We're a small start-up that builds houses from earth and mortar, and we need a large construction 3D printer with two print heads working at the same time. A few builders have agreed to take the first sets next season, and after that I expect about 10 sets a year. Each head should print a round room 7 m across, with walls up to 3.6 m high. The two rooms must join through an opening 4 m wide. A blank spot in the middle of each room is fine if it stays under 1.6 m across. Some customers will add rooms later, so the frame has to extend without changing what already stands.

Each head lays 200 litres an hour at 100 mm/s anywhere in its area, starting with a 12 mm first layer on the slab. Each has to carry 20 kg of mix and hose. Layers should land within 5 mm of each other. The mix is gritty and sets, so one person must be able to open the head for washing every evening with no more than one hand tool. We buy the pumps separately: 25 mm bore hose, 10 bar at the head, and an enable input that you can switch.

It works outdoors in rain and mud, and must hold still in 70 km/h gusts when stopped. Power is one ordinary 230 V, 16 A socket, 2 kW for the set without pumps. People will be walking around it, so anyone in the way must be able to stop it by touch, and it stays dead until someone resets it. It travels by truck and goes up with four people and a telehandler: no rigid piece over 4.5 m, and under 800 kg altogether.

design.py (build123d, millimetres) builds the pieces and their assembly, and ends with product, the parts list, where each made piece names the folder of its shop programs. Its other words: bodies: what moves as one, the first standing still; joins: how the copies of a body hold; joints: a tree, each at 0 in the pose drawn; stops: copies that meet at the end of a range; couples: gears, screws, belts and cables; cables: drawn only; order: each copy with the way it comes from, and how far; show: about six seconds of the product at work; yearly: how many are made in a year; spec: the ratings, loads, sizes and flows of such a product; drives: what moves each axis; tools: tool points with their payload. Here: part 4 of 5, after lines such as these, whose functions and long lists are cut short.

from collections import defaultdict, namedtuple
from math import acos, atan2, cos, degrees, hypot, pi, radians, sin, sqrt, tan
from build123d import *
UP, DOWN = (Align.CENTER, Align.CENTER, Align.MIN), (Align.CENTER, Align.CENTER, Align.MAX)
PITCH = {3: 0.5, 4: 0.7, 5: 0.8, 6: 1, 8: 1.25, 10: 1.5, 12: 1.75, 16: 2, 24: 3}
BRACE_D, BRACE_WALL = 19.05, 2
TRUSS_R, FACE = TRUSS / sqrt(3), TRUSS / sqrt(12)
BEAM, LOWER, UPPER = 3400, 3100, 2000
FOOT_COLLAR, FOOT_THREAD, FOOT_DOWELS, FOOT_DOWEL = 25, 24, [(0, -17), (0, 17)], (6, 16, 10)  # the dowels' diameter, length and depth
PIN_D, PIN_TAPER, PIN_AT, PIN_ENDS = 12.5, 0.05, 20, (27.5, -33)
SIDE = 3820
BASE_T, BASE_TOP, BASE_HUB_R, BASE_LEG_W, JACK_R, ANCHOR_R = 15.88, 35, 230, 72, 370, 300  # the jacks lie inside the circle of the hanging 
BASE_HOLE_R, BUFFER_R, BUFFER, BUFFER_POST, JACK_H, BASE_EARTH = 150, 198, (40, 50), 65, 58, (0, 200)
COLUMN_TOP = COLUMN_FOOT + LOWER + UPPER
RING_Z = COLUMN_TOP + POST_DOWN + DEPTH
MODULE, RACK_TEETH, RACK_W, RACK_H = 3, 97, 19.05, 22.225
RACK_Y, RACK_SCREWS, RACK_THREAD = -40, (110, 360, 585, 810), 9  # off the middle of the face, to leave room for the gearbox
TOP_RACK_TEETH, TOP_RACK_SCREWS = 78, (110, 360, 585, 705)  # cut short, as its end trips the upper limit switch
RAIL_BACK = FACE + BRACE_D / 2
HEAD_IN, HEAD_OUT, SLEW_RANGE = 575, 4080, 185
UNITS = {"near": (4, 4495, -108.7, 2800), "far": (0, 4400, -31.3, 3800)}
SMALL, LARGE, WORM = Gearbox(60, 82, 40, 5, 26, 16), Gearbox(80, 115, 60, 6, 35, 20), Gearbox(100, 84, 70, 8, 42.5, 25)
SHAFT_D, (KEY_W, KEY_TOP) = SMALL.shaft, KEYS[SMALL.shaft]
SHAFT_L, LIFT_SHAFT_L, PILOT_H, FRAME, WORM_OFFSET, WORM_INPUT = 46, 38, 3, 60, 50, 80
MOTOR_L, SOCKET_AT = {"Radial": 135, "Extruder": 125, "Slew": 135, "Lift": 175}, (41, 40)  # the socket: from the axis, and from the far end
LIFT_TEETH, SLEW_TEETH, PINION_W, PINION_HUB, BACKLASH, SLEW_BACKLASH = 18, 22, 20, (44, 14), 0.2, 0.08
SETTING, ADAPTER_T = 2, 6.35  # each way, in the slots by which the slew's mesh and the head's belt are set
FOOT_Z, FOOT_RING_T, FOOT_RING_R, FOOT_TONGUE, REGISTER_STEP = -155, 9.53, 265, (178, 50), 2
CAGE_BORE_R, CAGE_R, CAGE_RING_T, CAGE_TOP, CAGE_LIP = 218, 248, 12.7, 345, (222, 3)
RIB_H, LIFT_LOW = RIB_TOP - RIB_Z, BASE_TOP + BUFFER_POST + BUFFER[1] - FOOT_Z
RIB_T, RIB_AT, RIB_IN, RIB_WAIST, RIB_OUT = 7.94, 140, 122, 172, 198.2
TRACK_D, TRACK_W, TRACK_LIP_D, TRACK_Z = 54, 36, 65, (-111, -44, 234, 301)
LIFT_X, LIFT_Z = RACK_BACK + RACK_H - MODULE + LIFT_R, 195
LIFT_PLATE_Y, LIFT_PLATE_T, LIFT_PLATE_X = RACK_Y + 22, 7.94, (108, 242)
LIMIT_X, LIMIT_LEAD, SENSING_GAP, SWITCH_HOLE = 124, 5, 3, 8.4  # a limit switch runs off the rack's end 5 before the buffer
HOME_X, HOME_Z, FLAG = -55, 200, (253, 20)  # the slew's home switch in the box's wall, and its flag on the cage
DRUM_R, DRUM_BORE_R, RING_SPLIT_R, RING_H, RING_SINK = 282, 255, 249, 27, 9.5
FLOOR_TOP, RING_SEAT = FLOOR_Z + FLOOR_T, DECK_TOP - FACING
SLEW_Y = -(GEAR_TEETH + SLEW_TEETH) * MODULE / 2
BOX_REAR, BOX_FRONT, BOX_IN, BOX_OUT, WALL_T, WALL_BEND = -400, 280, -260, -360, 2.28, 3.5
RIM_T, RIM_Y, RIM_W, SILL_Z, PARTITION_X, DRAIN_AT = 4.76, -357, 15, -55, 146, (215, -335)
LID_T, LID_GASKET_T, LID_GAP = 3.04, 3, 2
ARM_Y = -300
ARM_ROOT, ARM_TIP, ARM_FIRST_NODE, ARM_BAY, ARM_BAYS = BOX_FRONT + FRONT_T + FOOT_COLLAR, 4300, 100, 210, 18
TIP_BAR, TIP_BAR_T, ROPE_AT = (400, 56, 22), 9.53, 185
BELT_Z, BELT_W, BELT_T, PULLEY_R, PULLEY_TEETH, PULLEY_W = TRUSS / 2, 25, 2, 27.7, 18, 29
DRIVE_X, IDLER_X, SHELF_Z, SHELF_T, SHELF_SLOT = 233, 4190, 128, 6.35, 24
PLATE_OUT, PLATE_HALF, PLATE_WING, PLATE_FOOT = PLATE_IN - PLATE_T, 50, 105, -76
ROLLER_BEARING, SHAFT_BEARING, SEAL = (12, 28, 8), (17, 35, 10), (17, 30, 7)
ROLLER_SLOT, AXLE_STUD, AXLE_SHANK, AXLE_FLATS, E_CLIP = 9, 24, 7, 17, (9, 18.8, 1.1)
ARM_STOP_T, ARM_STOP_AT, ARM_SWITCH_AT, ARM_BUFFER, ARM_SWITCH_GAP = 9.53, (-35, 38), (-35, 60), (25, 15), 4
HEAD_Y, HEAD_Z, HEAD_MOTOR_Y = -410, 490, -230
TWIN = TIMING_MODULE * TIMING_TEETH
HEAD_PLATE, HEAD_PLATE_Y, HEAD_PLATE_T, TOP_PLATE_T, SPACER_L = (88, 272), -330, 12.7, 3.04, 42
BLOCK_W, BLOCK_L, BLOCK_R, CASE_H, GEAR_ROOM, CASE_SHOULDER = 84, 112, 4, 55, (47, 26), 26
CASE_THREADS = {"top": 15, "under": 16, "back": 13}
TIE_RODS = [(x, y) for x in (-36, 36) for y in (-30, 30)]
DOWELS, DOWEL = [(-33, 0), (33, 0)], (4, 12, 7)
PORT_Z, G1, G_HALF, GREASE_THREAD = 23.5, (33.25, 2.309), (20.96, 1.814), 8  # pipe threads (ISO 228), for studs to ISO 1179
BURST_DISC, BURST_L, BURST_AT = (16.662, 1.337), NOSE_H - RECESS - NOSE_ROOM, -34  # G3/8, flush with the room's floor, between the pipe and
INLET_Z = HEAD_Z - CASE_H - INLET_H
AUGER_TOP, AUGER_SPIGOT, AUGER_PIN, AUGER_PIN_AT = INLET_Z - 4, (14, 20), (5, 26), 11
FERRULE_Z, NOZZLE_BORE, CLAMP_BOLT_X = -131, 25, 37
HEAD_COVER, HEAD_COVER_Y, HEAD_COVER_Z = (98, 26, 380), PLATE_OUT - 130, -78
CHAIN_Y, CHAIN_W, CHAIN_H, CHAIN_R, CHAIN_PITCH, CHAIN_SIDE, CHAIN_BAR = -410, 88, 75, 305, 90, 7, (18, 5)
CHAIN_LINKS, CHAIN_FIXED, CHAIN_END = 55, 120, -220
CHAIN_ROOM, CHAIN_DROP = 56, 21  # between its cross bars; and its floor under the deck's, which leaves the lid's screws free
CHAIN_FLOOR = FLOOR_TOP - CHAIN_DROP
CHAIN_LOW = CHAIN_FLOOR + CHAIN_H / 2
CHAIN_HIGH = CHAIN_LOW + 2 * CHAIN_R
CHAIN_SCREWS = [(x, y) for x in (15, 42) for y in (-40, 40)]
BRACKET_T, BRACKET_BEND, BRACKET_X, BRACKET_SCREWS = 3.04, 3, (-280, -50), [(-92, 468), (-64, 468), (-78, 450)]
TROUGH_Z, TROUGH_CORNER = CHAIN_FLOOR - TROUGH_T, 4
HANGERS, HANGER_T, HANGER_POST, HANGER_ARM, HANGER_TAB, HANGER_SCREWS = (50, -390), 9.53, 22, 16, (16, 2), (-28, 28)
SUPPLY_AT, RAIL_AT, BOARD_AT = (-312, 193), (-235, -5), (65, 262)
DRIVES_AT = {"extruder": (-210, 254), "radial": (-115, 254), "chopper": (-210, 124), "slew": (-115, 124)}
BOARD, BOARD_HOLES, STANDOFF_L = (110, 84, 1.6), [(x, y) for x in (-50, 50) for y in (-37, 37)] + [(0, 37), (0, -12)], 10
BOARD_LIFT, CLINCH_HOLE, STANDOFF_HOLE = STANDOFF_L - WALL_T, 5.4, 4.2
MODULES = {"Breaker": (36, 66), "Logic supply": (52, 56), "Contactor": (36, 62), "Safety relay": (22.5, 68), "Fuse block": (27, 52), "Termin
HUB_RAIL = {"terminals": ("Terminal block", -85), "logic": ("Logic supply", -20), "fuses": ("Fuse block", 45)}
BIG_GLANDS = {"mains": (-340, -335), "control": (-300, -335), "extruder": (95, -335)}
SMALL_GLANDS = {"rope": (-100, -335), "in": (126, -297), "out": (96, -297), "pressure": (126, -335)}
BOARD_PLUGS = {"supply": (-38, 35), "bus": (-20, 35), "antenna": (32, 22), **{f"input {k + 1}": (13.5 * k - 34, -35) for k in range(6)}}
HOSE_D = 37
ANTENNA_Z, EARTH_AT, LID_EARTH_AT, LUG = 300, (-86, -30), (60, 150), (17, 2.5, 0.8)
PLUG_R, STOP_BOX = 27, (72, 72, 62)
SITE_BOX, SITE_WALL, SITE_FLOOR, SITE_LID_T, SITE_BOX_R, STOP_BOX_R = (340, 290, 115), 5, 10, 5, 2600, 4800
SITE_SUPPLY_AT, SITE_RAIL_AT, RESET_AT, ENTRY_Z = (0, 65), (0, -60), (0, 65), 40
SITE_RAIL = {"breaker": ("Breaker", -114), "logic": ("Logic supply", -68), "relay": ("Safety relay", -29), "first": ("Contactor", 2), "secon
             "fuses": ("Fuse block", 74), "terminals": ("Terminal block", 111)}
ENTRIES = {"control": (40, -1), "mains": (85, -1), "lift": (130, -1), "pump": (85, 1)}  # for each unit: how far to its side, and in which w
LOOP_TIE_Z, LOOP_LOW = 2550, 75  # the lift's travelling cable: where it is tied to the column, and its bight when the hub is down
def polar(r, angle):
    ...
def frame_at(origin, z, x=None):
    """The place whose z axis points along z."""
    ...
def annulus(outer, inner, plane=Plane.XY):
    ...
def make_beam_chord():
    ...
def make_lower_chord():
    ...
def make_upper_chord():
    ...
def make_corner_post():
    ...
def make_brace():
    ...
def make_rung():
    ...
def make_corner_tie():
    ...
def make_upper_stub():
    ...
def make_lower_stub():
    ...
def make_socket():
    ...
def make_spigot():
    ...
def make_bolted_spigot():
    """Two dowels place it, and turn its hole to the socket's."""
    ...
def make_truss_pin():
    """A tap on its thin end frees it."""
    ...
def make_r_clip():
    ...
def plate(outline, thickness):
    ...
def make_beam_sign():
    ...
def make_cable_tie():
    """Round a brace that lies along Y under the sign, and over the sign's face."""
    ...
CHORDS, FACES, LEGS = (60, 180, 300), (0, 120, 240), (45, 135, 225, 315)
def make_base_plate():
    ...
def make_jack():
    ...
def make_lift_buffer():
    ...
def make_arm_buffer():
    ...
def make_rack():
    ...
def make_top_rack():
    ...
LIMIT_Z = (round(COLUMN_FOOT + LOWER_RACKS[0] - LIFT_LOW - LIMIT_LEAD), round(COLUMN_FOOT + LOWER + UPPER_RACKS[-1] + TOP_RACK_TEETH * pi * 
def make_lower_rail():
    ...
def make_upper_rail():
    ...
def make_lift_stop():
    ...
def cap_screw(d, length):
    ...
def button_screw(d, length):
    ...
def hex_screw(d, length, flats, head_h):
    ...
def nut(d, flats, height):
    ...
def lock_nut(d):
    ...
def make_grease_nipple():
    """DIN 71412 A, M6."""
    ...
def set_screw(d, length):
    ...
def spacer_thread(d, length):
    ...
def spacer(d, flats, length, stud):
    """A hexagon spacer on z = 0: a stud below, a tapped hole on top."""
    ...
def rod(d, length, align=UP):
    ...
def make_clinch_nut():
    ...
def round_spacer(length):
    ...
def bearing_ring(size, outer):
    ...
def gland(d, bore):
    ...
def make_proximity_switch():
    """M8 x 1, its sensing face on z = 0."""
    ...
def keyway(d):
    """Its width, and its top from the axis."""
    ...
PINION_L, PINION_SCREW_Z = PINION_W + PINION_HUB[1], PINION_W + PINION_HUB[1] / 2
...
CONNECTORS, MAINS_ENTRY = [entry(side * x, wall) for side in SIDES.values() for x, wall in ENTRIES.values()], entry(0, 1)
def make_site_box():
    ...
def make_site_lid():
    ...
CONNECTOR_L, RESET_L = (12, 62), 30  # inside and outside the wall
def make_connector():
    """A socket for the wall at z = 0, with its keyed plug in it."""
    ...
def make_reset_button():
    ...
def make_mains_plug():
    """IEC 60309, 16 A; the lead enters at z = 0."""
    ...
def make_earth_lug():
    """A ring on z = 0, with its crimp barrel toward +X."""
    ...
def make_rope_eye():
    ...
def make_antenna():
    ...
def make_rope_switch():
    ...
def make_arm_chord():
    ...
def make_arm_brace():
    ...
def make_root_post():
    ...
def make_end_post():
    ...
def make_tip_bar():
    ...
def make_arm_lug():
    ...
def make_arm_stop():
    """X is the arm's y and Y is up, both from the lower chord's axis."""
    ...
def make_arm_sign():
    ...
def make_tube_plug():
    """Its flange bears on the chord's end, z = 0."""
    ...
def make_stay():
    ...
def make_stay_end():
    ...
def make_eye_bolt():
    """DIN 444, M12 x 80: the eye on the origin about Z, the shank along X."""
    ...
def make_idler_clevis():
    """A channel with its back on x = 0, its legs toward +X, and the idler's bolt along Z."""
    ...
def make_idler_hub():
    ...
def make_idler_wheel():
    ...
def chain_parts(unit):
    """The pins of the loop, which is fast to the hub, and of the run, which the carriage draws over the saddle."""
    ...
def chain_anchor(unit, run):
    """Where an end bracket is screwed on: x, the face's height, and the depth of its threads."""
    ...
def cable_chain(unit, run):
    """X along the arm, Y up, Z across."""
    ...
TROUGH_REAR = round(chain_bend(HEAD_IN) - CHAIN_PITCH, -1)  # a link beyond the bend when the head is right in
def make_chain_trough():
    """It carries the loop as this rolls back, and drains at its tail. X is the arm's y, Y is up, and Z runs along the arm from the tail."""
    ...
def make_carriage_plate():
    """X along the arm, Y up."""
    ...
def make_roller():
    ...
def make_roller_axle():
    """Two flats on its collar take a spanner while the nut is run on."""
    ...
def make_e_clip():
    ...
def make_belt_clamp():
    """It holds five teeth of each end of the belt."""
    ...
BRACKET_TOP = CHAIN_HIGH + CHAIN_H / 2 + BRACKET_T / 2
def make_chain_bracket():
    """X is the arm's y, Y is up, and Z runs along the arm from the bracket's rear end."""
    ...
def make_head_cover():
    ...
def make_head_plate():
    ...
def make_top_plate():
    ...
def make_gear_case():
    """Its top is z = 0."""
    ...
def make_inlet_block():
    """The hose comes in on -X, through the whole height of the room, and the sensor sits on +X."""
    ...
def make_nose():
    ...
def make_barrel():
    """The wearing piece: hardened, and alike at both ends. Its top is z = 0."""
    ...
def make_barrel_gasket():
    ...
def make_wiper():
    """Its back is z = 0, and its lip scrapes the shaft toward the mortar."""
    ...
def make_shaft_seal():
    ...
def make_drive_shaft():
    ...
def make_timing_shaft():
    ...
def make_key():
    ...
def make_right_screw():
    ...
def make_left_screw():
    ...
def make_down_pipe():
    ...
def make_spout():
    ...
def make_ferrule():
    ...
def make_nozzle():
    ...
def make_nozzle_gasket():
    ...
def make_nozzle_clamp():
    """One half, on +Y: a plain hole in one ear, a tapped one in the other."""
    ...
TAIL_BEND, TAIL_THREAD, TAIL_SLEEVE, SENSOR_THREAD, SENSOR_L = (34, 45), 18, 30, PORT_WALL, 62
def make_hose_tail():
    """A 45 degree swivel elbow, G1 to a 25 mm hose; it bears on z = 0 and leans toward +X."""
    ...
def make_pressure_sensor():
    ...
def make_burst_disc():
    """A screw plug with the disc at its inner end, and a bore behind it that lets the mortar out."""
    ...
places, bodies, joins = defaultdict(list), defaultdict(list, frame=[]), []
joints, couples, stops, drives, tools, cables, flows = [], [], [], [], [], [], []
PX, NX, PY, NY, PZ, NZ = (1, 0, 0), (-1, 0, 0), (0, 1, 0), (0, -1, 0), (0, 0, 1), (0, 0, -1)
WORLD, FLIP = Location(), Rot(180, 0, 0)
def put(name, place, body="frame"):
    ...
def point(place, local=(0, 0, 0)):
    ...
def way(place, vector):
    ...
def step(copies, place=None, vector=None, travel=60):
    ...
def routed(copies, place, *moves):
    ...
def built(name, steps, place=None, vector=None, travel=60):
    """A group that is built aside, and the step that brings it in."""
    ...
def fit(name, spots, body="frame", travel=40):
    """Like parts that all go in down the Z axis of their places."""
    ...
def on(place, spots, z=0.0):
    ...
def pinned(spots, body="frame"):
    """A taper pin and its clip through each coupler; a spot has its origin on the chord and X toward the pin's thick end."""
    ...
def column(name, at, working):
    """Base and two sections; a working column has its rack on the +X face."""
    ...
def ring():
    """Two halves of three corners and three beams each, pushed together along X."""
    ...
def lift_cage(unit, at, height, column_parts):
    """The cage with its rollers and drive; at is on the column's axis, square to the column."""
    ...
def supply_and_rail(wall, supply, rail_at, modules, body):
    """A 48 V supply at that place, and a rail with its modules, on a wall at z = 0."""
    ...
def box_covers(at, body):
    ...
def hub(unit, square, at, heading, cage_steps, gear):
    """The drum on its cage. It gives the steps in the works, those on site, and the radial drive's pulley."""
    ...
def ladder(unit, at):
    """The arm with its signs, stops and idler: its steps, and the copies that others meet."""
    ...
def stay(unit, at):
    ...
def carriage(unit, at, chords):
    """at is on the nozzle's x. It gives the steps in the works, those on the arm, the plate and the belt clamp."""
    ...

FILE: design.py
def printer(unit, column_parts):
    """One printing unit: the steps before the ring goes up, and those after."""
    k, height, heading, head = UNITS[unit]
    square = CORNERS[k] * Pos(0, 0, height)
    at, arm, car, radial = square * Rot(0, 0, heading), unit + " arm", unit + " carriage", unit + " radial"
    cage_steps, on_column, gear = lift_cage(unit, square, height, column_parts)
    works, closing, (reel, pulley, radial_servo) = hub(unit, square, at, heading, cage_steps, gear)
    travel = [HEAD_IN - head, HEAD_OUT - head]
    joints.append({"name": radial, "type": "slide", "on": arm, "moves": car, "at": point(at, (head, ARM_Y, BELT_Z)), "axis": way(at, PX), "range": travel})
    frame_steps, chords, mouths, buffers, idler = ladder(unit, at)
    car_steps, lower_roller, clamping, plate_, clamp = carriage(unit, at * Pos(head, 0, 0), chords)
    loop = put("Radial belt", at * Pos(DRIVE_X, ARM_Y, BELT_Z), arm)
    stops.extend({"joint": radial, "at": end, "between": [plate_, bumper]} for end, bumper in zip(travel, buffers))
    couples.extend([{"follows": reel, "drive": radial, "ratio": degrees(1 / (PULLEY_R + BELT_T / 2)), "between": [pulley, clamp], "belt": loop},
                    {"follows": unit + " idler", "drive": reel, "between": [idler, pulley], "belt": loop}])
    # The servo gives 0.64 N m to a gearbox of 10:1; the pulley has a pitch radius of 28.7. The brake's 1 N m holds 348 N. The drive limits the peak to what the belt's clamp bears.
    drives.append({"joint": radial, "by": [radial_servo[0], radial_servo[2]], "rated": 210, "peak": 480, "speed": 200, "brake": True})

    chain = [put(f"{unit.capitalize()} chain {part}", at * frame_at((0, CHAIN_Y, 0), NY, PX), body) for part, body in (("loop", arm), ("run", car))]
    anchors = lambda end: [(end - x, CHAIN_Y + y) for x, y in CHAIN_SCREWS]
    trough = [routed(put("Chain trough", at * frame_at((TROUGH_REAR, 0, 0), PX, PY), arm), at, (0, 0, 2 * HANGER_TAB[1]), (0, -160, 0)),
              fit("Button screw M5x10", on(at, [(x, CHAIN_Y + y) for x in HANGERS for y in HANGER_SCREWS], CHAIN_FLOOR), arm)]
    whole_arm = [*frame_steps, *built(unit + " carriage", car_steps, at, PZ, 480), *lower_roller]
    after = [*built(unit + " arm", whole_arm, at, PX), *pinned([s * Pos(0, 0, -PIN_AT) for s in mouths], arm), *stay(unit, at),
             {"put": [loop], "in_place": "threaded"}, *clamping, *box_covers(at, arm), *trough, {"put": chain, "in_place": "threaded"},
             fit("Cap screw M4x12", [s * FLIP for s in on(at, anchors(CHAIN_FIXED), TROUGH_Z)], arm),
             fit("Cap screw M4x12", on(at, anchors(head + CHAIN_END), BRACKET_TOP + BRACKET_T / 2), car)]
    after += wiring(unit, square, at, head)
    return [*built(unit + " hub", works, at, PZ, COLUMN_TOP + 260 - height), *on_column, *closing], after


def cable(d, finish, *corners):
    """A cable by its corners, each a body and a point; it rounds them at 3.5 diameters."""
    spots = [Vector(spot) for _, spot in corners]
    ways = [(b - a).normalized() for a, b in zip(spots, spots[1:])]
    through = [(corners[0][0], spots[0], ways[0])]
    for (body, _), spot, before, after in zip(corners[1:], spots[1:], ways, ways[1:]):
        back = max(3.5 * d * tan(radians(before.get_angle(after)) / 2), d / 2)
        through += [(body, spot - before * back, before), (body, spot + after * back, after)]
    through.append((corners[-1][0], spots[-1], ways[-1]))
    cables.append({"d": d, "finish": finish, "through": [[body, [round(v, 2) for v in spot], [round(v, 4) for v in heading]] for body, spot, heading in through]})


BLACK, GREY, SERVO, RED, EARTH = "black rubber", "light grey plastic", "dark grey plastic", "#c4402f plastic", "#7fae2b plastic"
WALL_Y, DUCT_Y, THIN_Z, THICK_Z = BOX_IN - WALL_T, -346, -178, -198
SITE = Rot(0, 0, 30) * Pos(0, SITE_BOX_R, 0)


def shoulder(modules, rail_at, name, side, x):
    """The terminal on the upper or lower shoulder of a rail module: along the rail, across it, and out from the wall."""
    kind, along = modules[name]
    return rail_at[0] + along + x, rail_at[1] + side * 33, 2 + 0.7 * MODULES[kind][1]


def terminal(name, side, x=0):
    x, z, out = shoulder(HUB_RAIL, RAIL_AT, name, side, x)
    return x, WALL_Y - out, z


def drive_plug(name, x, z):
    return DRIVES_AT[name][0] + x, WALL_Y - 34, DRIVES_AT[name][1] + z


def board_plug(name):
    x, y = BOARD_PLUGS[name]
    return BOARD_AT[0] + x, WALL_Y - BOARD_LIFT - BOARD[2] - 7, BOARD_AT[1] + y


def along(on_, *spots):
    return [(on_[0], point(on_[1], spot)) for spot in spots]


def to_site_box(unit, name, d):
    """The end of a lead: over the ground, and into its plug."""
    x, wall = SIDES[unit] * ENTRIES[name][0], ENTRIES[name][1]
    y = wall * (SITE_BOX[1] / 2 + CONNECTOR_L[1])
    return along(("frame", SITE), (x, y + wall * 400, d / 2), (x, y + wall * 160, d / 2), (x, y + wall * 60, ENTRY_Z), (x, y, ENTRY_Z))


def site_box():
    """The one supply and stop circuit of the whole set, with its wires."""
    floor, lid_at, box = SITE * Pos(0, 0, SITE_FLOOR), SITE * Pos(0, 0, SITE_BOX[2]), ("frame", SITE)
    duct, inner = SITE_BOX[2] - 20, SITE_BOX[1] / 2 - CONNECTOR_L[0]

    def module(name, side, x=0):
        x, y, out = shoulder(SITE_RAIL, SITE_RAIL_AT, name, side, x)
        return [(x, y, SITE_FLOOR + out), (x, y, duct)]

    def socket(x, wall):
        return [(x, wall * inner, ENTRY_Z), (x, wall * (inner - 10), ENTRY_Z + 30), (x, wall * (inner - 10), duct)]

    supply = lambda y: [(100, SITE_SUPPLY_AT[1] + y, SITE_FLOOR + 41), (100, SITE_SUPPLY_AT[1] + y, duct)]
    reset = [(*RESET_AT, SITE_BOX[2] + SITE_LID_T - RESET_L), (*RESET_AT, duct - 25), (RESET_AT[0], 10, duct - 25), (RESET_AT[0], -10, duct)]
    wires = [(9, BLACK, socket(0, 1), module("breaker", 1)), (4, EARTH, socket(0, 1), module("terminals", 1, 15)), (4, EARTH, module("terminals", 1, 5), supply(0)),
             (6, BLACK, module("breaker", -1, -10), module("logic", -1, -14)), (7, BLACK, module("breaker", -1), module("first", -1, 8)), (7, BLACK, module("breaker", -1, 10), module("terminals", -1, -15)),
             (7, BLACK, module("first", 1, 8), module("second", 1, 8)), (7, BLACK, module("second", -1, 8), module("terminals", -1, -5)), (7, BLACK, module("terminals", 1, -5), supply(-30)),
             (8, RED, supply(30), module("fuses", 1)), (4, GREY, module("logic", 1, 14), module("relay", 1, -8)), (4, GREY, reset, module("relay", 1, -3)),
             (4, GREY, module("relay", 1, 3), module("first", 1, -10)), (4, GREY, module("relay", 1, 8), module("second", 1, -10))]
    for unit, side in SIDES.items():
        plug = lambda name: socket(side * ENTRIES[name][0], ENTRIES[name][1])
        wires += [(8, BLACK, plug("mains"), module("terminals", -1, 10 + 5 * side)), (6, GREY, plug("control"), module("relay", -1, 8 * side)), (7, RED, plug("lift"), module("fuses", -1, 6 * side)),
                  (4, GREY, plug("lift"), plug("control")), (5, GREY, plug("pump"), module("relay", -1, 3 * side))]
        cable(6, GREY, *along(box, (side * 600, 760, 3)), *to_site_box(unit, "pump", 6))
    for d, finish, start, end in wires:
        cable(d, finish, *along(box, *start, *end[::-1]))
    plug_at = (-200, 520, PLUG_R)
    cable(10, BLACK, *along(box, plug_at, (-120, 520, PLUG_R), (0, 440, 5), (0, 320, 5), (0, 230, ENTRY_Z), (0, inner, ENTRY_Z)))
    lid = [step(put("Site lid", lid_at)), fit("Reset button", on(lid_at, [RESET_AT], SITE_LID_T))]
    steps = [step(put("Site box", SITE)), *(fit("Connector", [SITE * spot]) for spot in CONNECTORS), fit("Gland M16", [SITE * MAINS_ENTRY]),
             *supply_and_rail(floor, Pos(*SITE_SUPPLY_AT) * Rot(0, 0, 90), SITE_RAIL_AT, SITE_RAIL, "frame"),
             *built("site lid", lid, SITE, PZ), fit("Cap screw M4x12", on(lid_at, SITE_LID_SCREWS, SITE_LID_T))]
    return [*built("site box", steps, SITE, PZ), step(put("Mains plug", SITE * frame_at(plug_at, NX)), SITE, PZ)]


def wiring(unit, square, at, head):
    """The unit's cables; it gives the step for the stop box, which lies on the ground."""
    # Cables are tied along the ladder and to the combs at the chain's ends; the ties aren't drawn
    height, foot = UNITS[unit][1], CORNERS[UNITS[unit][0]]
    toward = SITE.position - foot.position
    arm, cage, car = (f"{unit} arm", at), (f"{unit} cage", square), (f"{unit} carriage", at * Pos(head, 0, 0))
    site, lane = ("frame", at * Pos(0, 0, -height)), ("frame", frame_at(foot.position, PZ, toward))
    leave = lambda spot: along(arm, spot, (spot[0], DUCT_Y, spot[2]))
    glands = BIG_GLANDS | SMALL_GLANDS
    down = lambda name, z: along(arm, (glands[name][0], DUCT_Y, SILL_Z), (*glands[name], -105), (*glands[name], z))
    signal = lambda k, name, z: [*leave(board_plug(f"input {k}")), *down(name, z)]

    # inside the root box
    supply = lambda x: (SUPPLY_AT[0] + x, WALL_Y - 41, SUPPLY_AT[1] - 100)
    bus = ("radial", "extruder", "slew")
    for d, finish, start, end in [(6, BLACK, terminal("terminals", 1, -15), terminal("logic", 1, -14)), (7, BLACK, terminal("terminals", 1, -6), supply(-30)), (4, EARTH, terminal("terminals", 1, 3), supply(0)),
                                  (8, RED, supply(30), terminal("fuses", -1)), *((7, RED, terminal("fuses", 1, 7 * k - 10.5), drive_plug(name, -22, -40)) for k, name in enumerate(DRIVES_AT)),
                                  (4, GREY, terminal("logic", -1, 10), board_plug("supply")), (4, GREY, board_plug("bus"), drive_plug(bus[0], 22, 40)),
                                  *((4, GREY, drive_plug(a, -22, 40), drive_plug(b, 22, 40)) for a, b in zip(bus, bus[1:])), (4, GREY, drive_plug(bus[-1], -22, 40), terminal("terminals", 1, 10)),
                                  (4, GREY, board_plug("input 1"), terminal("terminals", 1, 17)), (4, GREY, board_plug("input 2"), drive_plug("chopper", 22, 40)),
                                  (4, GREY, board_plug("input 5"), (HOME_X, HOME_Y - 42, HOME_Z))]:
        cable(d, finish, *leave(start), *leave(end)[::-1])
    cable(2, BLACK, *leave(board_plug("antenna")), *along(arm, (-370, DUCT_Y, ANTENNA_Z), (-370, REAR_Y, ANTENNA_Z), (BOX_REAR + 10, REAR_Y, ANTENNA_Z)))
    slew_plug = FLOOR_TOP + ADAPTER_T + LARGE.length + MOTOR_L["Slew"] - SOCKET_AT[1]
    cable(7, SERVO, *leave(drive_plug("slew", 22, -40)), *along(arm, (-93, DUCT_Y, slew_plug - 35), (-85, SLEW_Y - 8, slew_plug), (-SOCKET_AT[0], SLEW_Y - 8, slew_plug)))
    cable(7, SERVO, *leave(drive_plug("radial", 22, -40)), *along(arm, (60, DUCT_Y, 160), (85, ARM_Y, PASSAGE_Z), (PARTITION_X + 32, ARM_Y, PASSAGE_Z), (PARTITION_X + 16, ARM_Y, RADIAL_SOCKET_Z), (DRIVE_X - SOCKET_AT[0], ARM_Y, RADIAL_SOCKET_Z)))

    # earth: from the terminal block to a stud in the wall and one in the lid
    (x, z), y = EARTH_AT, WALL_Y - LUG[1]
    cable(4, EARTH, *leave(terminal("terminals", -1, 17)), *along(arm, (x, DUCT_Y, z + 40), (x, y, z + 40), (x, y, z + LUG[0])))
    (x, z), y = LID_EARTH_AT, RIM_Y - LID_GAP + LUG[1]
    cable(4, EARTH, *leave(terminal("terminals", -1, 10)), *along(arm, (x - 110, DUCT_Y, z - 20), (x - 50, y, z), (x - LUG[0], y, z)))

    # Mains lead, control lead and hose hang to the ground, and leave the house by its door; the stop box lies outside the arm's circle.
    # Each has a coil of slack on the ground for the arm's swing, which is reversed at each layer; the coils aren't drawn
    cable(10, BLACK, *leave(terminal("terminals", -1, -15)), *down("mains", -500), *along(site, (-520, -480, 5)), *along(lane, (1500, 60, 5)), *to_site_box(unit, "mains", 10))
    stop_y = -120 * SIDES[unit]
    cable(8, GREY, *leave(terminal("terminals", -1, -6)), *down("control", -500), *along(site, (-480, -520, 4)),
          *along(lane, (1500, 20, 4), (STOP_BOX_R - 200, stop_y, 4), (STOP_BOX_R - 100, stop_y, 20), (STOP_BOX_R - STOP_BOX[0] / 2, stop_y, 20)))
    cable(8, GREY, *along(lane, (STOP_BOX_R + STOP_BOX[0] / 2, stop_y, 20), (STOP_BOX_R + 100, stop_y, 20), (STOP_BOX_R + 200, stop_y, 4)), *to_site_box(unit, "control", 8))
    lying = [fit("Stop box", on(lane[1], [(STOP_BOX_R, stop_y)]))]

    # The lift's cable doesn't cross the slew: it is tied up a face of the column, and hangs from there in a bight, as an elevator's does.
    face, in_cage = ("frame", foot * Rot(0, 0, FACES[2])), (cage[0], square * Rot(0, 0, FACES[2]))
    tied, bight = RAIL_BACK + 6, LOOP_LOW + (height - LIFT_LOW) / 2
    socket = Vector(LIFT_X + WORM_OFFSET - SOCKET_AT[0], LIFT_PLATE_Y + LIFT_PLATE_T + WORM.length / 2, LIFT_Z - WORM_INPUT - MOTOR_L["Lift"] + SOCKET_AT[1])
    round_base = along(face, (520, -330, 4.5), (520, 90, 4.5), (330, 60, 4.5), (BASE_HUB_R + 10, 60, BASE_TOP + 10))
    cable(9, RED, *to_site_box(unit, "lift", 9)[::-1], *along(lane, (1500, 110, 4.5)), *along(site, (-700, -350, 4.5)), *round_base,
          *along(face, (tied, 60, BASE_TOP + 10), (tied, 60, LOOP_TIE_Z), (tied, -10, LOOP_TIE_Z), (tied, -10, bight), (150, 60, bight)),
          *along(in_cage, (150, 60, FOOT_Z), (150, 60, 90), (150, 150, 90), (*polar(229, 60), 90)),
          *along(cage, (150, -150, 90), (150, -105, 60), (socket.X + 5, -70, socket.Z), (socket.X + 5, socket.Y - 11, socket.Z)))
    for z, y, dz in zip(LIMIT_Z, (50, 92), (8, -8)):
        cable(4, GREY, *along(cage, (LIMIT_X, RACK_Y + RACK_W / 2 + SENSING_GAP + 42, z), (LIMIT_X, y, z), (LIMIT_X, y, socket.Z + dz), (140, socket.Y, socket.Z + dz), socket + (0, 0, dz)))

    # to the rope switch, and along the arm to its limit switches
    riser, level = (165, CHAIN_Y - 34), FLOOR_TOP + 22
    cable(5, GREY, *leave(terminal("terminals", -1, 3)), *down("rope", THICK_Z), *along(arm, (*riser, THICK_Z), (*riser, level), (riser[0], SWITCH_AT[1], level), (SWITCH_AT[0] - 29, SWITCH_AT[1], level)))
    switch_y, switch_z, switch_back = ARM_Y + ARM_SWITCH_AT[0], ARM_SWITCH_AT[1], PLATE_HALF + ARM_SWITCH_GAP + 42
    cable(4, GREY, *signal(3, "in", THIN_Z), *along(arm, (305, switch_y - 10, THIN_Z), (305, switch_y - 10, switch_z), (HEAD_IN - switch_back, switch_y, switch_z)))
    cable(4, GREY, *signal(4, "out", THIN_Z), *along(arm, (305, ARM_Y + 40, THIN_Z), (305, ARM_Y + 40, 38), (400, ARM_Y + 16, 38), (4165, ARM_Y + 16, 38), (4215, ARM_Y + 16, switch_z),
                                                     (4215, switch_y, switch_z), (HEAD_OUT + switch_back, switch_y, switch_z)))

    # through the chain to the head
    loop, run = chain_parts(unit)
    inward = [p for p in run if p.X > BOX_FRONT + 1200][:-1:4]
    chained = lambda y: [*along(arm, *((p.X, CHAIN_Y + y, p.Y) for p in loop[1:])), *along(car, *((p.X - head, CHAIN_Y + y, p.Y) for p in inward))]
    tail = TAIL_SLEEVE * sqrt(0.5)
    port = INLET_Z + PORT_Z
    tail_end = Vector(-BLOCK_W / 2 - 12 - TAIL_BEND[0] * sqrt(0.5) - tail, HEAD_Y, port + TAIL_BEND[0] * (1 - sqrt(0.5)) + tail)
    cable(HOSE_D, BLACK, *along(site, (900, -1500, HOSE_D / 2), (330, -560, HOSE_D / 2)), *along(arm, (236, CHAIN_Y, -600), (236, CHAIN_Y, CHAIN_LOW)), *chained(0)[1:],
          *along(car, (tail_end.X - CHAIN_HIGH + tail_end.Z, HEAD_Y, CHAIN_HIGH), tail_end))
    # The leads of servo and sensor go on over the top plate, and down the head's front.
    motor_plug, over = HEAD_Z - ADAPTER_T - SMALL.length - MOTOR_L["Extruder"] + SOCKET_AT[1], HEAD_Z + HEAD_PLATE_T + SPACER_L + TOP_PLATE_T + 6
    cable(9, GREY, *leave(drive_plug("extruder", 22, -40)), *down("extruder", THICK_Z), *along(arm, (170, CHAIN_Y + 28, THICK_Z), (170, CHAIN_Y + 28, CHAIN_LOW)), *chained(28),
          *along(car, (-195, CHAIN_Y + 28, CHAIN_HIGH), (-120, CHAIN_Y + 40, CHAIN_HIGH), (-70, CHAIN_Y + 24, BRACKET_TOP), (-62, CHAIN_Y + 40, over), (75, -345, over), (75, -300, 440),
                 (90, HEAD_MOTOR_Y, motor_plug), (SOCKET_AT[0], HEAD_MOTOR_Y, motor_plug)))
    cable(5, GREY, *signal(6, "pressure", THIN_Z), *along(arm, (145, CHAIN_Y - 28, THIN_Z), (145, CHAIN_Y - 28, CHAIN_LOW)), *chained(-28),
          *along(car, (-190, CHAIN_Y - 28, CHAIN_HIGH), (-120, CHAIN_Y - 28, CHAIN_HIGH), (-76, CHAIN_Y, CHAIN_HIGH), (-76, CHAIN_Y, over), (62, HEAD_Y + 10, over), (130, HEAD_Y, port + 40), (130, HEAD_Y, port),
                 (BLOCK_W / 2 + SENSOR_L, HEAD_Y, port)))

    # the safety rope: from its switch through the tip bar and back to an eye on the drum
    beyond = ARM_TIP + TIP_BAR_T + 10
    cable(3, RED, *along(arm, (SWITCH_AT[0] + 52, SWITCH_AT[1], FLOOR_TOP + 30), (ARM_TIP - 12, ARM_Y - ROPE_AT, 0), (beyond, ARM_Y - ROPE_AT, 0), (beyond, ARM_Y + ROPE_AT, 0), (ARM_TIP - 12, ARM_Y + ROPE_AT, 0),
                         (*ROPE_EYE, FLOOR_TOP + 13)))
    return lying


CORNERS = [Pos(*polar(SIDE, a), 0) * Rot(0, 0, a % 120) for a in range(0, 360, 60)]
BEAMS = [Rot(0, 0, a + 120) * frame_at((-BEAM / 2, -SIDE * sqrt(3) / 2, RING_Z - FACE), PX, PZ) for a in range(0, 360, 60)]
SIGNED_BEAMS = (3, 4, 5)


def whole_set():
    order, later = column("third column", CORNERS[2], False)[0], []
    order[1] = step(order[1]["put"])
    for unit, (k, *_) in UNITS.items():
        standing, parts = column(unit + " column", CORNERS[k], True)
        before, after = printer(unit, parts)
        order, later = order + standing + before, later + after
    return order + ring() + later + site_box()


def copies(name, shape):
    return [place * shape for place in places[name]]


order = whole_set()

if __name__ == "__main__":
    assembly = Compound(children=[
        *copies("Base plate", make_base_plate()),  # Base plate
        *copies("Jack", make_jack()),  # Jack
        *copies("Jack nut", nut(24, 36, 12)),  # Jack nut
        *copies("Bolted spigot", make_bolted_spigot()),  # Bolted spigot
        *copies("Spigot dowel", rod(*FOOT_DOWEL[:2])),  # Spigot dowel
        *copies("Cap screw M12x35", cap_screw(12, 35)),  # Cap screw M12x35
        *copies("Lower chord", make_lower_chord()),  # Lower chord
        *copies("Brace", make_brace()),  # Brace
        *copies("Rung", make_rung()),  # Rung
        *copies("Socket", make_socket()),  # Socket
        *copies("Spigot", make_spigot()),  # Spigot
        *copies("Truss pin", make_truss_pin()),  # Truss pin
        *copies("R-clip", make_r_clip()),  # R-clip
        *copies("Upper chord", make_upper_chord()),  # Upper chord
        *copies("Buffer post", spacer(8, 17, BUFFER_POST, 14)),  # Buffer post
        *copies("Lift buffer", make_lift_buffer()),  # Lift buffer
        *copies("Earth lug", make_earth_lug()),  # Earth lug
        *copies("Cap screw M4x8", cap_screw(4, 8)),  # Cap screw M4x8
        *copies("Lower rail", make_lower_rail()),  # Lower rail
        *copies("Rack", make_rack()),  # Rack
        *copies("Cap screw M6x16", cap_screw(6, 16)),  # Cap screw M6x16
        *copies("Upper rail", make_upper_rail()),  # Upper rail
        *copies("Top rack", make_top_rack()),  # Top rack
        *copies("Slew gear", make_slew_gear()),  # Slew gear
        *copies("Foot ring", make_foot_ring()),  # Foot ring
        *copies("Cage shell", make_cage_shell()),  # Cage shell
        *copies("Cage ring", make_cage_ring()),  # Cage ring
        *copies("Cage rib", make_cage_rib()),  # Cage rib
        *copies("Lift plate", make_lift_plate()),  # Lift plate
        *copies("Lift motor", servo("Lift")),  # Lift motor
        *copies("Lift gearbox", make_worm_gearbox()),  # Lift gearbox
        *copies("Lift shaft", output_shaft(WORM, LIFT_SHAFT_L)),  # Lift shaft
        *copies("Proximity switch", make_proximity_switch()),  # Proximity switch
        *copies("Switch nut", nut(8, 13, 4)),  # Switch nut
        *copies("Cap screw M6x20", cap_screw(6, 20)),  # Cap screw M6x20
        *copies("Track tyre", make_track_tyre()),  # Track tyre
        *copies("Track stud", make_track_stud()),  # Track stud
        *copies("Lock nut M12", lock_nut(12)),  # Lock nut M12
        *copies("Lift pinion", make_lift_pinion()),  # Lift pinion
        *copies("Set screw M6x10", set_screw(6, 10)),  # Set screw M6x10
        *copies("Lift stop", make_lift_stop()),  # Lift stop
        *copies("Lift guard", make_lift_guard()),  # Lift guard
        *copies("Cap screw M4x10", cap_screw(4, 10)),  # Cap screw M4x10
        *copies("Cap screw M8x20", cap_screw(8, 20)),  # Cap screw M8x20
        *copies("Bottom deck", make_bottom_deck()),  # Bottom deck
        *copies("Top deck", make_top_deck()),  # Top deck
        *copies("Box wall", make_box_wall()),  # Box wall
        *copies("Clinch nut", make_clinch_nut()),  # Clinch nut
        *copies("Standoff", plate(annulus(STANDOFF_HOLE, 3), STANDOFF_L)),  # Standoff
        *copies("Earth stud", plate(Circle(2), 10)),  # Earth stud
        *copies("Drum post", make_drum_post()),  # Drum post
        *copies("Front plate", make_front_plate()),  # Front plate
        *copies("Partition", make_partition()),  # Partition
        *copies("Box rim", make_box_rim()),  # Box rim
        *copies("Motor shelf", make_motor_shelf()),  # Motor shelf
        *copies("Hub lug", make_hub_lug()),  # Hub lug
        *copies("Trough hanger", make_trough_hanger()),  # Trough hanger
        *copies("Cap screw M12x30", cap_screw(12, 30)),  # Cap screw M12x30
        *copies("Slew motor", servo("Slew")),  # Slew motor
        *copies("Slew gearbox", planetary_gearbox(LARGE)),  # Slew gearbox
        *copies("Slew shaft", output_shaft(LARGE, SHAFT_L)),  # Slew shaft
        *copies("Slew adapter", make_slew_adapter()),  # Slew adapter
        *copies("Gland M16", gland(16, 10.5)),  # Gland M16
        *copies("Gland nut", nut(16, 22, 5)),  # Gland nut
        *copies("Radial motor", servo("Radial")),  # Radial motor
        *copies("Radial gearbox", planetary_gearbox(SMALL)),  # Radial gearbox
        *copies("Radial shaft", output_shaft(SMALL, SHAFT_L)),  # Radial shaft
        *copies("Belt pulley", make_pulley()),  # Belt pulley
        *copies("Set screw M5x10", set_screw(5, 10)),  # Set screw M5x10
        *copies("Cap screw M5x16", cap_screw(5, 16)),  # Cap screw M5x16
        *copies("DIN rail", make_din_rail()),  # DIN rail
        *copies("Lock nut M4", lock_nut(4)),  # Lock nut M4
        *copies("Antenna", make_antenna()),  # Antenna
        *copies("Antenna nut", nut(6, 8, 2.5)),  # Antenna nut
        *copies("Power supply", make_power_supply()),  # Power supply
        *copies("Servo drive", make_servo_drive()),  # Servo drive
        *copies("Brake chopper", make_servo_drive()),  # Brake chopper
        *copies("Cap screw M4x6", cap_screw(4, 6)),  # Cap screw M4x6
        *copies("Breaker", rail_module("Breaker")),  # Breaker
        *copies("Logic supply", rail_module("Logic supply")),  # Logic supply
        *copies("Contactor", rail_module("Contactor")),  # Contactor
        *copies("Safety relay", rail_module("Safety relay")),  # Safety relay
        *copies("Fuse block", rail_module("Fuse block")),  # Fuse block
        *copies("Terminal block", rail_module("Terminal block")),  # Terminal block
        *copies("Motion board", make_motion_board()),  # Motion board
        *copies("Cap screw M3x6", cap_screw(3, 6)),  # Cap screw M3x6
        *copies("Gland M12", gland(12, 6.5)),  # Gland M12

        *copies("Slewing ring outer", make_slewing_outer()),  # Slewing ring outer
        *copies("Slewing ring inner", make_slewing_inner()),  # Slewing ring inner
        *copies("Slewing ring seal", make_slewing_seal()),  # Slewing ring seal
        *copies("Cap screw M8x35", cap_screw(8, 35)),  # Cap screw M8x35
        *copies("Chain saddle", make_chain_saddle()),  # Chain saddle
        *copies("Saddle shoe", make_saddle_shoe()),  # Saddle shoe
        *copies("Slew pinion", make_slew_pinion()),  # Slew pinion
        *copies("Cap screw M8x25", cap_screw(8, 25)),  # Cap screw M8x25
        *copies("Slew guard", make_slew_guard()),  # Slew guard
        *copies("Drum cover", make_drum_cover()),  # Drum cover
        *copies("Button screw M5x8", button_screw(5, 8)),  # Button screw M5x8
        *copies("Rope switch", make_rope_switch()),  # Rope switch
        *copies("Rope eye", make_rope_eye()),  # Rope eye
        *copies("Arm chord", make_arm_chord()),  # Arm chord
        *copies("Arm brace", make_arm_brace()),  # Arm brace
        *copies("Root post", make_root_post()),  # Root post
        *copies("End post", make_end_post()),  # End post
        *copies("Tip bar", make_tip_bar()),  # Tip bar
        *copies("Arm lug", make_arm_lug()),  # Arm lug
        *copies("Arm stop", make_arm_stop()),  # Arm stop
        *copies("Tube plug", make_tube_plug()),  # Tube plug
        *copies("Arm buffer", make_arm_buffer()),  # Arm buffer
        *copies("Arm sign", make_arm_sign()),  # Arm sign
        *copies("Sign spacer", round_spacer(BRACE_D)),  # Sign spacer
        *copies("Button screw M4x30", button_screw(4, 30)),  # Button screw M4x30
        *copies("Idler wheel", make_idler_wheel()),  # Idler wheel
        *copies("Idler clevis", make_idler_clevis()),  # Idler clevis
        *copies("Idler hub", make_idler_hub()),  # Idler hub
        *copies("Cap screw M10x60", cap_screw(10, 60)),  # Cap screw M10x60
        *copies("Lock nut M10", lock_nut(10)),  # Lock nut M10
        *copies("Nut M6", nut(6, 10, 5.2)),  # Nut M6
        *copies("Tension screw", hex_screw(6, 60, 10, 4)),  # Tension screw
        *copies("Carriage plate", make_carriage_plate()),  # Carriage plate
        *copies("Roller", make_roller()),  # Roller
        *copies("Roller axle", make_roller_axle()),  # Roller axle
        *copies("Roller bearing outer", bearing_ring(ROLLER_BEARING, True)),  # Roller bearing outer
        *copies("Roller bearing inner", bearing_ring(ROLLER_BEARING, False)),  # Roller bearing inner
        *copies("E-clip", make_e_clip()),  # E-clip
        *copies("Set screw M5x25", set_screw(5, 25)),  # Set screw M5x25
        *copies("Drive shaft", make_drive_shaft()),  # Drive shaft
        *copies("Timing shaft", make_timing_shaft()),  # Timing shaft
        *copies("Gear case", make_gear_case()),  # Gear case
        *copies("Head plate", make_head_plate()),  # Head plate
        *copies("Inlet block", make_inlet_block()),  # Inlet block
        *copies("Shaft bearing outer", bearing_ring(SHAFT_BEARING, True)),  # Shaft bearing outer
        *copies("Shaft bearing inner", bearing_ring(SHAFT_BEARING, False)),  # Shaft bearing inner
        *copies("Shaft seal", make_shaft_seal()),  # Shaft seal
        *copies("Pressure seal", make_shaft_seal()),  # Pressure seal
        *copies("Wiper", make_wiper()),  # Wiper
        *copies("Grease nipple", make_grease_nipple()),  # Grease nipple
        *copies("Dowel", rod(*DOWEL[:2])),  # Dowel
        *copies("Cap screw M6x25", cap_screw(6, 25)),  # Cap screw M6x25
        *copies("Extruder motor", servo("Extruder")),  # Extruder motor
        *copies("Extruder gearbox", planetary_gearbox(SMALL)),  # Extruder gearbox
        *copies("Extruder shaft", output_shaft(SMALL, SHAFT_L)),  # Extruder shaft
        *copies("Head adapter", make_head_adapter()),  # Head adapter
        *copies("Cap screw M5x20", cap_screw(5, 20)),  # Cap screw M5x20
        *copies("Head belt", belt(HEAD_MOTOR_Y - HEAD_Y - TWIN / 2)),  # Head belt
        *copies("Cap screw M5x22", cap_screw(5, 22)),  # Cap screw M5x22
        *copies("Key", make_key()),  # Key
        *copies("Head spacer", spacer(5, 8, SPACER_L, 10)),  # Head spacer
        *copies("Top plate", make_top_plate()),  # Top plate
        *copies("Button screw M5x10", button_screw(5, 10)),  # Button screw M5x10
        *copies("Right screw", make_right_screw()),  # Right screw
        *copies("Screw pin", plate(annulus(AUGER_PIN[0] + 0.06, 2), AUGER_PIN[1])),  # Screw pin
        *copies("Left screw", make_left_screw()),  # Left screw
        *copies("Nose", make_nose()),  # Nose
        *copies("Burst disc", make_burst_disc()),  # Burst disc
        *copies("Down pipe", make_down_pipe()),  # Down pipe
        *copies("Ferrule", make_ferrule()),  # Ferrule
        *copies("Nozzle", make_nozzle()),  # Nozzle
        *copies("Spout", make_spout()),  # Spout
        *copies("Barrel", make_barrel()),  # Barrel
        *copies("Hose tail", make_hose_tail()),  # Hose tail
        *copies("Pressure sensor", make_pressure_sensor()),  # Pressure sensor
        *copies("Barrel gasket", make_barrel_gasket()),  # Barrel gasket
        *copies("Tie rod", rod(6, 230, DOWN)),  # Tie rod
        *copies("Tie nut", nut(6, 10, 5.2)),  # Tie nut
        *copies("Nozzle gasket", make_nozzle_gasket()),  # Nozzle gasket
        *copies("Nozzle clamp", make_nozzle_clamp()),  # Nozzle clamp
        *copies("Chain bracket", make_chain_bracket()),  # Chain bracket
        *copies("Cap screw M6x12", cap_screw(6, 12)),  # Cap screw M6x12
        *copies("Belt clamp", make_belt_clamp()),  # Belt clamp
        *copies("Cover spacer", spacer(6, 10, PLATE_OUT - HEAD_COVER_Y, 9)),  # Cover spacer
        *copies("Cover screw", hex_screw(6, 12, 10, 4)),  # Cover screw
        *copies("Head cover", make_head_cover()),  # Head cover
        *copies("Radial belt", belt(IDLER_X - DRIVE_X)),  # Radial belt
        *copies("Chain trough", make_chain_trough()),  # Chain trough
        *copies("Near chain loop", cable_chain("near", False)),  # Near chain loop
        *copies("Near chain run", cable_chain("near", True)),  # Near chain run
        *copies("Stay", make_stay()),  # Stay
        *copies("Stay end", make_stay_end()),  # Stay end
        *copies("Nut M12", nut(12, 18, 6)),  # Nut M12
        *copies("Eye bolt", make_eye_bolt()),  # Eye bolt
        *copies("Cap screw M12x40", cap_screw(12, 40)),  # Cap screw M12x40
        *copies("Box lid", make_box_lid()),  # Box lid
        *copies("Lid gasket", make_lid_gasket()),  # Lid gasket
        *copies("Lid spacer", round_spacer(LID_GAP)),  # Lid spacer
        *copies("Button screw M4x10", button_screw(4, 10)),  # Button screw M4x10
        *copies("Belt door", make_belt_door()),  # Belt door
        *copies("Button screw M4x6", button_screw(4, 6)),  # Button screw M4x6
        *copies("Cap screw M4x16", cap_screw(4, 16)),  # Cap screw M4x16
        *copies("Cap screw M4x12", cap_screw(4, 12)),  # Cap screw M4x12
        *copies("Site box", make_site_box()),  # Site box
        *copies("Site lid", make_site_lid()),  # Site lid
        *copies("Connector", make_connector()),  # Connector
        *copies("Reset button", make_reset_button()),  # Reset button
        *copies("Mains plug", make_mains_plug()),  # Mains plug
        *copies("Stop box", make_stop_box()),  # Stop box
        *copies("Far chain loop", cable_chain("far", False)),  # Far chain loop
        *copies("Far chain run", cable_chain("far", True)),  # Far chain run
        *copies("Corner post", make_corner_post()),  # Corner post
        *copies("Corner tie", make_corner_tie()),  # Corner tie
        *copies("Upper stub", make_upper_stub()),  # Upper stub
        *copies("Lower stub", make_lower_stub()),  # Lower stub
        *copies("Beam chord", make_beam_chord()),  # Beam chord
        *copies("Beam sign", make_beam_sign()),  # Beam sign
        *copies("Cable tie", make_cable_tie()),  # Cable tie
    ])


def made(material, finish, *names, **more):
    return {name: {"folder": name.lower().replace(" ", "_"), "material": material, "finish": finish, **more} for name in names}


def bought(what, material, finish, grams=None, **more):
    return {"bought": what, "material": material, "finish": finish, **({"grams": grams} if grams else {}), **more}


def thread(d, start, end, male=False, pitch=None):
    return {"male": male, "d": d, "pitch": pitch or PITCH[d], "from": list(start), "to": list(end)}


def axial(d, start, end, male=False, pitch=None):
    return thread(d, (0, 0, start), (0, 0, end), male, pitch)


def geared(axis, what, box, motor_grams, gearbox_grams, shaft_grams=100):
    return {axis + " motor": bought(what, "steel", "black paint", motor_grams), axis + " shaft": bought(what, "steel", "steel", shaft_grams),
            axis + " gearbox": bought(what, "aluminium", "aluminium", gearbox_grams, threads=[thread(box.screw, (x, y, 0), (x, y, -flange_thread(box))) for x, y in flange_spots(box)])}


def hex_spacer(d, length, stud):
    return bought(f"hexagon spacer M{d} x {length:g}, male and female", "steel", "zinc steel", threads=[axial(d, 0, -stud, True), axial(d, length, length - spacer_thread(d, length))])


def chain_part(unit, run):
    end, face, depth = chain_anchor(unit, run)
    return bought(f"cable chain {CHAIN_ROOM} x {CHAIN_W - 2 * CHAIN_SIDE}, {CHAIN_H} high, bend radius {CHAIN_R}, {CHAIN_LINKS} links of {CHAIN_PITCH}, cambered, self-supporting over 4 m with 2 kg/m, "
                  "end brackets with threaded inserts and tie combs", "PA6-GF30", "black plastic",
                  threads=[thread(4, (end - x, face, y), (end - x, face + depth, y)) for x, y in CHAIN_SCREWS])


ALU, SHEET, STEEL, STAINLESS, WHITE = "aluminium 6061-T6", "aluminium 5052-H32", "structural steel S355", "stainless steel 304", "white paint"
RACK_SET = f"rack and pinion set, module 3, C45: segments of {RACK_TEETH} teeth with tapped backs, the top one cut to {TOP_RACK_TEETH}, pinion of {LIFT_TEETH} teeth"
TRACK_ROLLER = f"track roller {TRACK_D} x {TRACK_W} with grooved cast polyamide tyre, sealed, rated 4 kN, eccentric stud M12"
ENCLOSURE = "enclosure 340 x 290 x 120 with gasketed lid, IP66, its entries tapped to order"
IDLER = "flanged belt idler T10, 18 teeth, with ball bearings, bore 10"
STANDARDS = {"Cap screw": "ISO4762", "Button screw": "ISO7380", "Set screw": "ISO4026", "Lock nut": "ISO10511"}
pieces = {
    **made(ALU, "aluminium", "Beam chord", "Lower chord", "Upper chord", "Brace", "Rung", "Corner post", "Corner tie", "Upper stub", "Lower stub", "Socket", "Spigot", "Lower rail", "Upper rail",
           "Arm chord", "Arm brace", "Root post", "End post", "Tip bar", "Arm lug", "Arm stop", "Stay", "Stay end", "Chain saddle", "Carriage plate", "Belt clamp", "Head plate", "Top plate"),
    **made(SHEET, WHITE, "Beam sign", "Arm sign", "Drum cover", "Box lid", "Belt door", "Head cover"),
    **made("PA12", "dark grey plastic", "Slew guard", "Lift guard"),
    **made("foam", "black rubber", "Lid gasket"),
    **made(STEEL, WHITE, "Bottom deck", "Top deck", "Box wall", "Front plate", "Drum post", "Box rim", "Partition", "Motor shelf", "Hub lug", "Chain bracket"),
    **made(STEEL, "zinc steel", "Base plate", "Foot ring", "Cage ring", "Cage shell", "Cage rib", "Lift plate", "Lift stop", "Slew adapter", "Head adapter", "Idler clevis"),
    **made("steel C45", "blackened steel", "Slew gear"),
    **made("steel C45", "zinc steel", "Bolted spigot", "Truss pin", "Slew pinion"),
    **made("steel C45", "zinc steel", "Roller axle", threads=[axial(10, -AXLE_SHANK, -AXLE_STUD, True)]),
    **made(ALU, "aluminium", "Gear case", threads=[thread(6, (x, y, -CASE_H), (x, y, CASE_THREADS["under"] - CASE_H)) for x, y in TIE_RODS]),
    **made(STAINLESS, "stainless steel", "Inlet block", "Nose", "Down pipe", "Ferrule", "Nozzle", "Spout"),
    **made("stainless steel 420", "stainless steel", "Drive shaft", "Timing shaft", "Right screw", "Left screw", "Barrel"),
    **made("acetal (POM)", "black plastic", "Roller"),
    **made("rubber NBR", "black rubber", "Barrel gasket"),
    **made("FR4", "green", "Motion board"),
    **made(SHEET, "aluminium", "Chain trough"), **made(STEEL, WHITE, "Trough hanger"), **made("PA12", "dark grey plastic", "Saddle shoe"),
    **{name: {"bought": f"{STANDARDS[name.rpartition(' ')[0]]} {name.rpartition(' ')[2]}", "finish": "zinc steel"} for name in places if name.rpartition(" ")[0] in STANDARDS},
    "Cap screw M8x35": {"bought": "ISO4762 M8x35", "finish": "blackened steel"},
    **{name: {"bought": what, "finish": "zinc steel"} for name, what in (("Tension screw", "ISO4017 M6x60"), ("Cover screw", "ISO4017 M6x12"), ("Jack nut", "ISO4035 M24"), ("Nut M12", "ISO4035 M12"), ("Nut M6", "ISO4032 M6"), ("Switch nut", "ISO4035 M8x1"), ("E-clip", "DIN6799 9"),
                                                                       ("Clinch nut", "CLINCH M4"), ("Standoff", f"STANDOFF M3x{STANDOFF_L}"), ("Earth stud", "STUD M4x10"))},
    **{name: {"bought": what, "finish": "stainless steel"} for name, what in (("Dowel", "ISO2338 4x12"), ("Spigot dowel", "ISO2338 6x16"), ("Tie nut", "ISO4032 M6"), ("Tie rod", "ROD M6x230"))},
    **{f"{name} bearing {ring_}": {"bought": "BEARING " + size} for name, size in (("Roller", "6001"), ("Shaft", "6003")) for ring_ in ("inner", "outer")},
    **geared("Lift", "servo gearmotor 48 V 400 W 1.9 N m with built-in drive, brake, absolute encoder and worm gearbox 80:1, centres 50", WORM, 2600, 3600, 250),
    **geared("Slew", "servo gearmotor 48 V 200 W with brake, absolute encoder and planetary gearbox 160:1 on taper roller bearings", LARGE, 1500, 2900, 150),
    **geared("Radial", "servo gearmotor 48 V 200 W with brake, encoder and planetary gearbox 10:1", SMALL, 1500, 900),
    **geared("Extruder", "servo gearmotor 48 V 400 W with encoder and planetary gearbox 16:1", SMALL, 1400, 1100),
    **{"Slewing ring " + ring_: bought(f"wire-race slewing ring bearing {2 * CAGE_LIP[0]} x {2 * DRUM_R} x {RING_H} with centring spigot", "aluminium", "aluminium", grams) for ring_, grams in (("inner", 3600), ("outer", 4200))},
    "Slewing ring seal": bought("lip seal profile for slewing rings, cut to 1575", "rubber NBR", "black rubber"),
    **{name: bought(RACK_SET, "steel", "zinc steel", threads=[thread(6, (0, 0, z), (0, RACK_THREAD, z)) for z in screws]) for name, screws in (("Rack", RACK_SCREWS), ("Top rack", TOP_RACK_SCREWS))},
    "Lift pinion": bought(RACK_SET, "steel", "zinc steel", threads=[thread(6, (keyway(WORM.shaft)[1], 0, PINION_SCREW_Z), (PINION_HUB[0] / 2, 0, PINION_SCREW_Z))]),
    "Track stud": bought(TRACK_ROLLER, "steel", "zinc steel", 130, threads=[axial(12, -RIB_T + 1, -23, True)]),
    "Track tyre": bought(TRACK_ROLLER, "PA6", "black plastic", 130),
    "Idler hub": bought(IDLER, "steel", "steel"),
    "Idler wheel": bought(IDLER, "aluminium", "aluminium", 190),
    "Belt pulley": bought("timing pulley T10, 18 teeth, bore 16 with keyway", "aluminium", "aluminium", threads=[thread(5, (keyway(SHAFT_D)[1], 0, 0), (PULLEY_R - 3, 0, 0))]),
    "Radial belt": bought("open timing belt T10 x 25, steel cord, cut to 8090", "TPU", "#d9b13b plastic", 950),
    "Head belt": bought("timing belt T10 x 25, 500 long", "TPU", "black rubber", 60),
    **{f"{unit.capitalize()} chain {part}": chain_part(unit, run) for unit in UNITS for run, part in enumerate(("loop", "run"))},
    "Jack": bought("levelling foot M24 with hexagon socket", "steel", "zinc steel", threads=[axial(24, 12, JACK_H, True)]),
    "Lift buffer": bought("rubber buffer 40 x 50, stud M8", "rubber NR", "black rubber", 95, threads=[axial(8, 0, -14, True)]),
    "Arm buffer": bought("rubber buffer 25 x 15, stud M6", "rubber NR", "black rubber", 18, threads=[axial(6, 0, -9, True)]),
    "R-clip": bought("R-clip 2 mm", "spring steel", "zinc steel", flexible=True),
    "Cable tie": bought("cable tie 4.8 x 120", "PA6", "white plastic", flexible=True),
    "Eye bolt": bought("eye bolt DIN 444 M12 x 80", "steel", "zinc steel", threads=[thread(12, (30, 0, 0), (80, 0, 0), True)]),
    "Sign spacer": bought("round spacer 8 x 4.3 x 19", "PA6", "white plastic"),
    "Lid spacer": bought("round spacer 8 x 4.3 x 2", "PA6", "white plastic"),
    "Tube plug": bought("ribbed plug for tube 50.8 x 3", "HDPE", "black plastic"),
    "Screw pin": bought("coiled spring pin ISO 8748 5 x 26", "stainless steel 420", "stainless steel"),
    "Rope eye": bought("eye screw M4", "steel", "zinc steel", threads=[axial(4, 0, -4.5, True)]),
    "Earth lug": bought("toothed ring lug M4 for 2.5 mm2", "brass", "nickel"),
    "Key": bought("parallel key DIN 6885 A 5 x 5 x 20", "steel", "steel"),
    "Buffer post": hex_spacer(8, BUFFER_POST, 14), "Head spacer": hex_spacer(5, SPACER_L, 10), "Cover spacer": hex_spacer(6, round(PLATE_OUT - HEAD_COVER_Y), 9),
    "Shaft seal": bought("rotary shaft seal 17 x 30 x 7", "rubber NBR", "black rubber"),
    "Pressure seal": bought("high-pressure rotary shaft seal 17 x 30 x 7 for 40 bar", "rubber FKM", "black rubber"),
    "Wiper": bought("metal-cased wiper ring 17 x 32 x 4", "TPU", "black rubber"),
    "Grease nipple": bought("grease nipple DIN 71412 A M6", STAINLESS, "stainless steel", threads=[axial(6, 0, -5.5, True)]),
    "Nozzle gasket": bought("tri-clamp gasket 1.5 in", "rubber EPDM", "black rubber"),
    "Nozzle clamp": bought("half of a bolted high-pressure tri-clamp 1.5 in", STAINLESS, "stainless steel", threads=[thread(6, (-CLAMP_BOLT_X, 1, 0), (-CLAMP_BOLT_X, 10, 0))]),
    "Hose tail": bought("swivel elbow 45 degrees, G1 with face seal, to 25 mm hose", STAINLESS, "stainless steel", threads=[axial(G1[0], 0, -TAIL_THREAD, True, G1[1])]),
    "Pressure sensor": bought("pressure transmitter 0 to 40 bar, 4 to 20 mA, 24 V, flush G1/2 with face seal", STAINLESS, "#8c2f39 plastic", 180, threads=[axial(G_HALF[0], 0, -SENSOR_THREAD, True, G_HALF[1])]),
    "Burst disc": bought("burst disc for 16 bar, flush in a screw plug G3/8 with face seal, bore 10", STAINLESS, "stainless steel", threads=[axial(BURST_DISC[0], 0, -BURST_L, True, BURST_DISC[1])]),
    "Proximity switch": bought("inductive switch M8 x 1, range 6 mm on all metals, 24 V, PNP", "brass", "nickel", 15, threads=[axial(8, 0, 36, True, 1)]),
    "Rope switch": bought("safety rope switch with tensioner, two NC contacts, 24 V", "zinc", "light grey paint", 420),
    "Stop box": bought("emergency stop button in its box, two NC contacts, 24 V", "PC", "yellow plastic", 250),
    "Site box": bought(ENCLOSURE, "PC", "light grey plastic", 2600, threads=[*(thread(4, (x, y, SITE_FLOOR), (x, y, SITE_FLOOR - 8)) for x, y in SITE_M4),
                                                                            *(thread(4, (x, y, SITE_BOX[2]), (x, y, SITE_BOX[2] - 10)) for x, y in SITE_LID_SCREWS),
                                                                            *(thread(d, point(s), point(s, (0, 0, -SITE_WALL)), pitch=1.5) for spots, d in ((CONNECTORS, 20), ([MAINS_ENTRY], 16)) for s in spots)]),
    "Site lid": bought(ENCLOSURE, "PC", "light grey plastic", threads=[thread(22, (*RESET_AT, 0), (*RESET_AT, SITE_LID_T), pitch=1)]),
    "Connector": bought("circular panel socket M20 with keyed plug, 250 V 16 A, IP67", "PA6", "black plastic", 70, threads=[axial(20, 0, -CONNECTOR_L[0], True, 1.5)]),
    "Reset button": bought("push button 22 mm, one NO contact, 24 V, IP67", "PA6", "#2458b3 plastic", 30, threads=[axial(22, 0, -12, True, 1)]),
    "Mains plug": bought("mains plug IEC 60309, 230 V 16 A, two poles and earth", "PA6", "#2458b3 plastic", 130),
    "Gland nut": bought("gland lock nut M16 x 1.5", "PA6", "black plastic", threads=[axial(16, 0, 5, False, 1.5)]),
    "Antenna": bought("stub antenna 2.4 GHz, bulkhead", "ABS", "black plastic", 15, threads=[axial(6, 0, -10, True, 0.75)]),
    "Antenna nut": bought("bulkhead nut M6 x 0.75", "brass", "nickel", threads=[axial(6, 0, 2.5, False, 0.75)]),
    "Gland M16": {"bought": "GLAND M16"}, "Gland M12": {"bought": "GLAND M12"},
    "Power supply": bought("power supply 230 V to 48 V 21 A, 1000 W, fanless", "aluminium", "aluminium", 1750),
    "Servo drive": bought("servo drive 48 V, 10 A, 30 A peak, RS-485, with brake output", "aluminium", "black paint", 300),
    "Brake chopper": bought("brake chopper 48 V with resistor, on at 54 V, 50 W, 1 kW peak, with fault output", "aluminium", "black paint", 350),
    "DIN rail": bought("top-hat rail EN 60715 35 x 7.5 x 270", "steel", "zinc steel"),
    "Breaker": bought("residual current breaker with fuse function, 230 V 16 A 30 mA, rail clip", "PA6", "light grey plastic", 200),
    "Logic supply": bought("power supply 230 V to 24 V 2.5 A, rail clip", "PA6", "dark grey plastic", 190),
    "Contactor": bought("contactor 25 A, two poles and mirror contact, coil 24 V, rail clip", "PA6", "light grey plastic", 230),
    "Safety relay": bought("safety relay 24 V, two channels, monitored reset, four safety contacts and signal output, rail clip", "PA6", "yellow plastic", 180),
    "Fuse block": bought("fuse block 58 V, four ways of 15 A, rail clip", "PA6", "grey plastic", 80),
    "Terminal block": bought("terminal block 32 A with earth bar, rail clip", "PA6", "grey plastic", 110),
}


def both(near, far):
    return {f"{unit} {axis}": value for unit, values in (("near", near), ("far", far)) for axis, value in zip(("lift", "slew", "radial", "extruder"), values)}
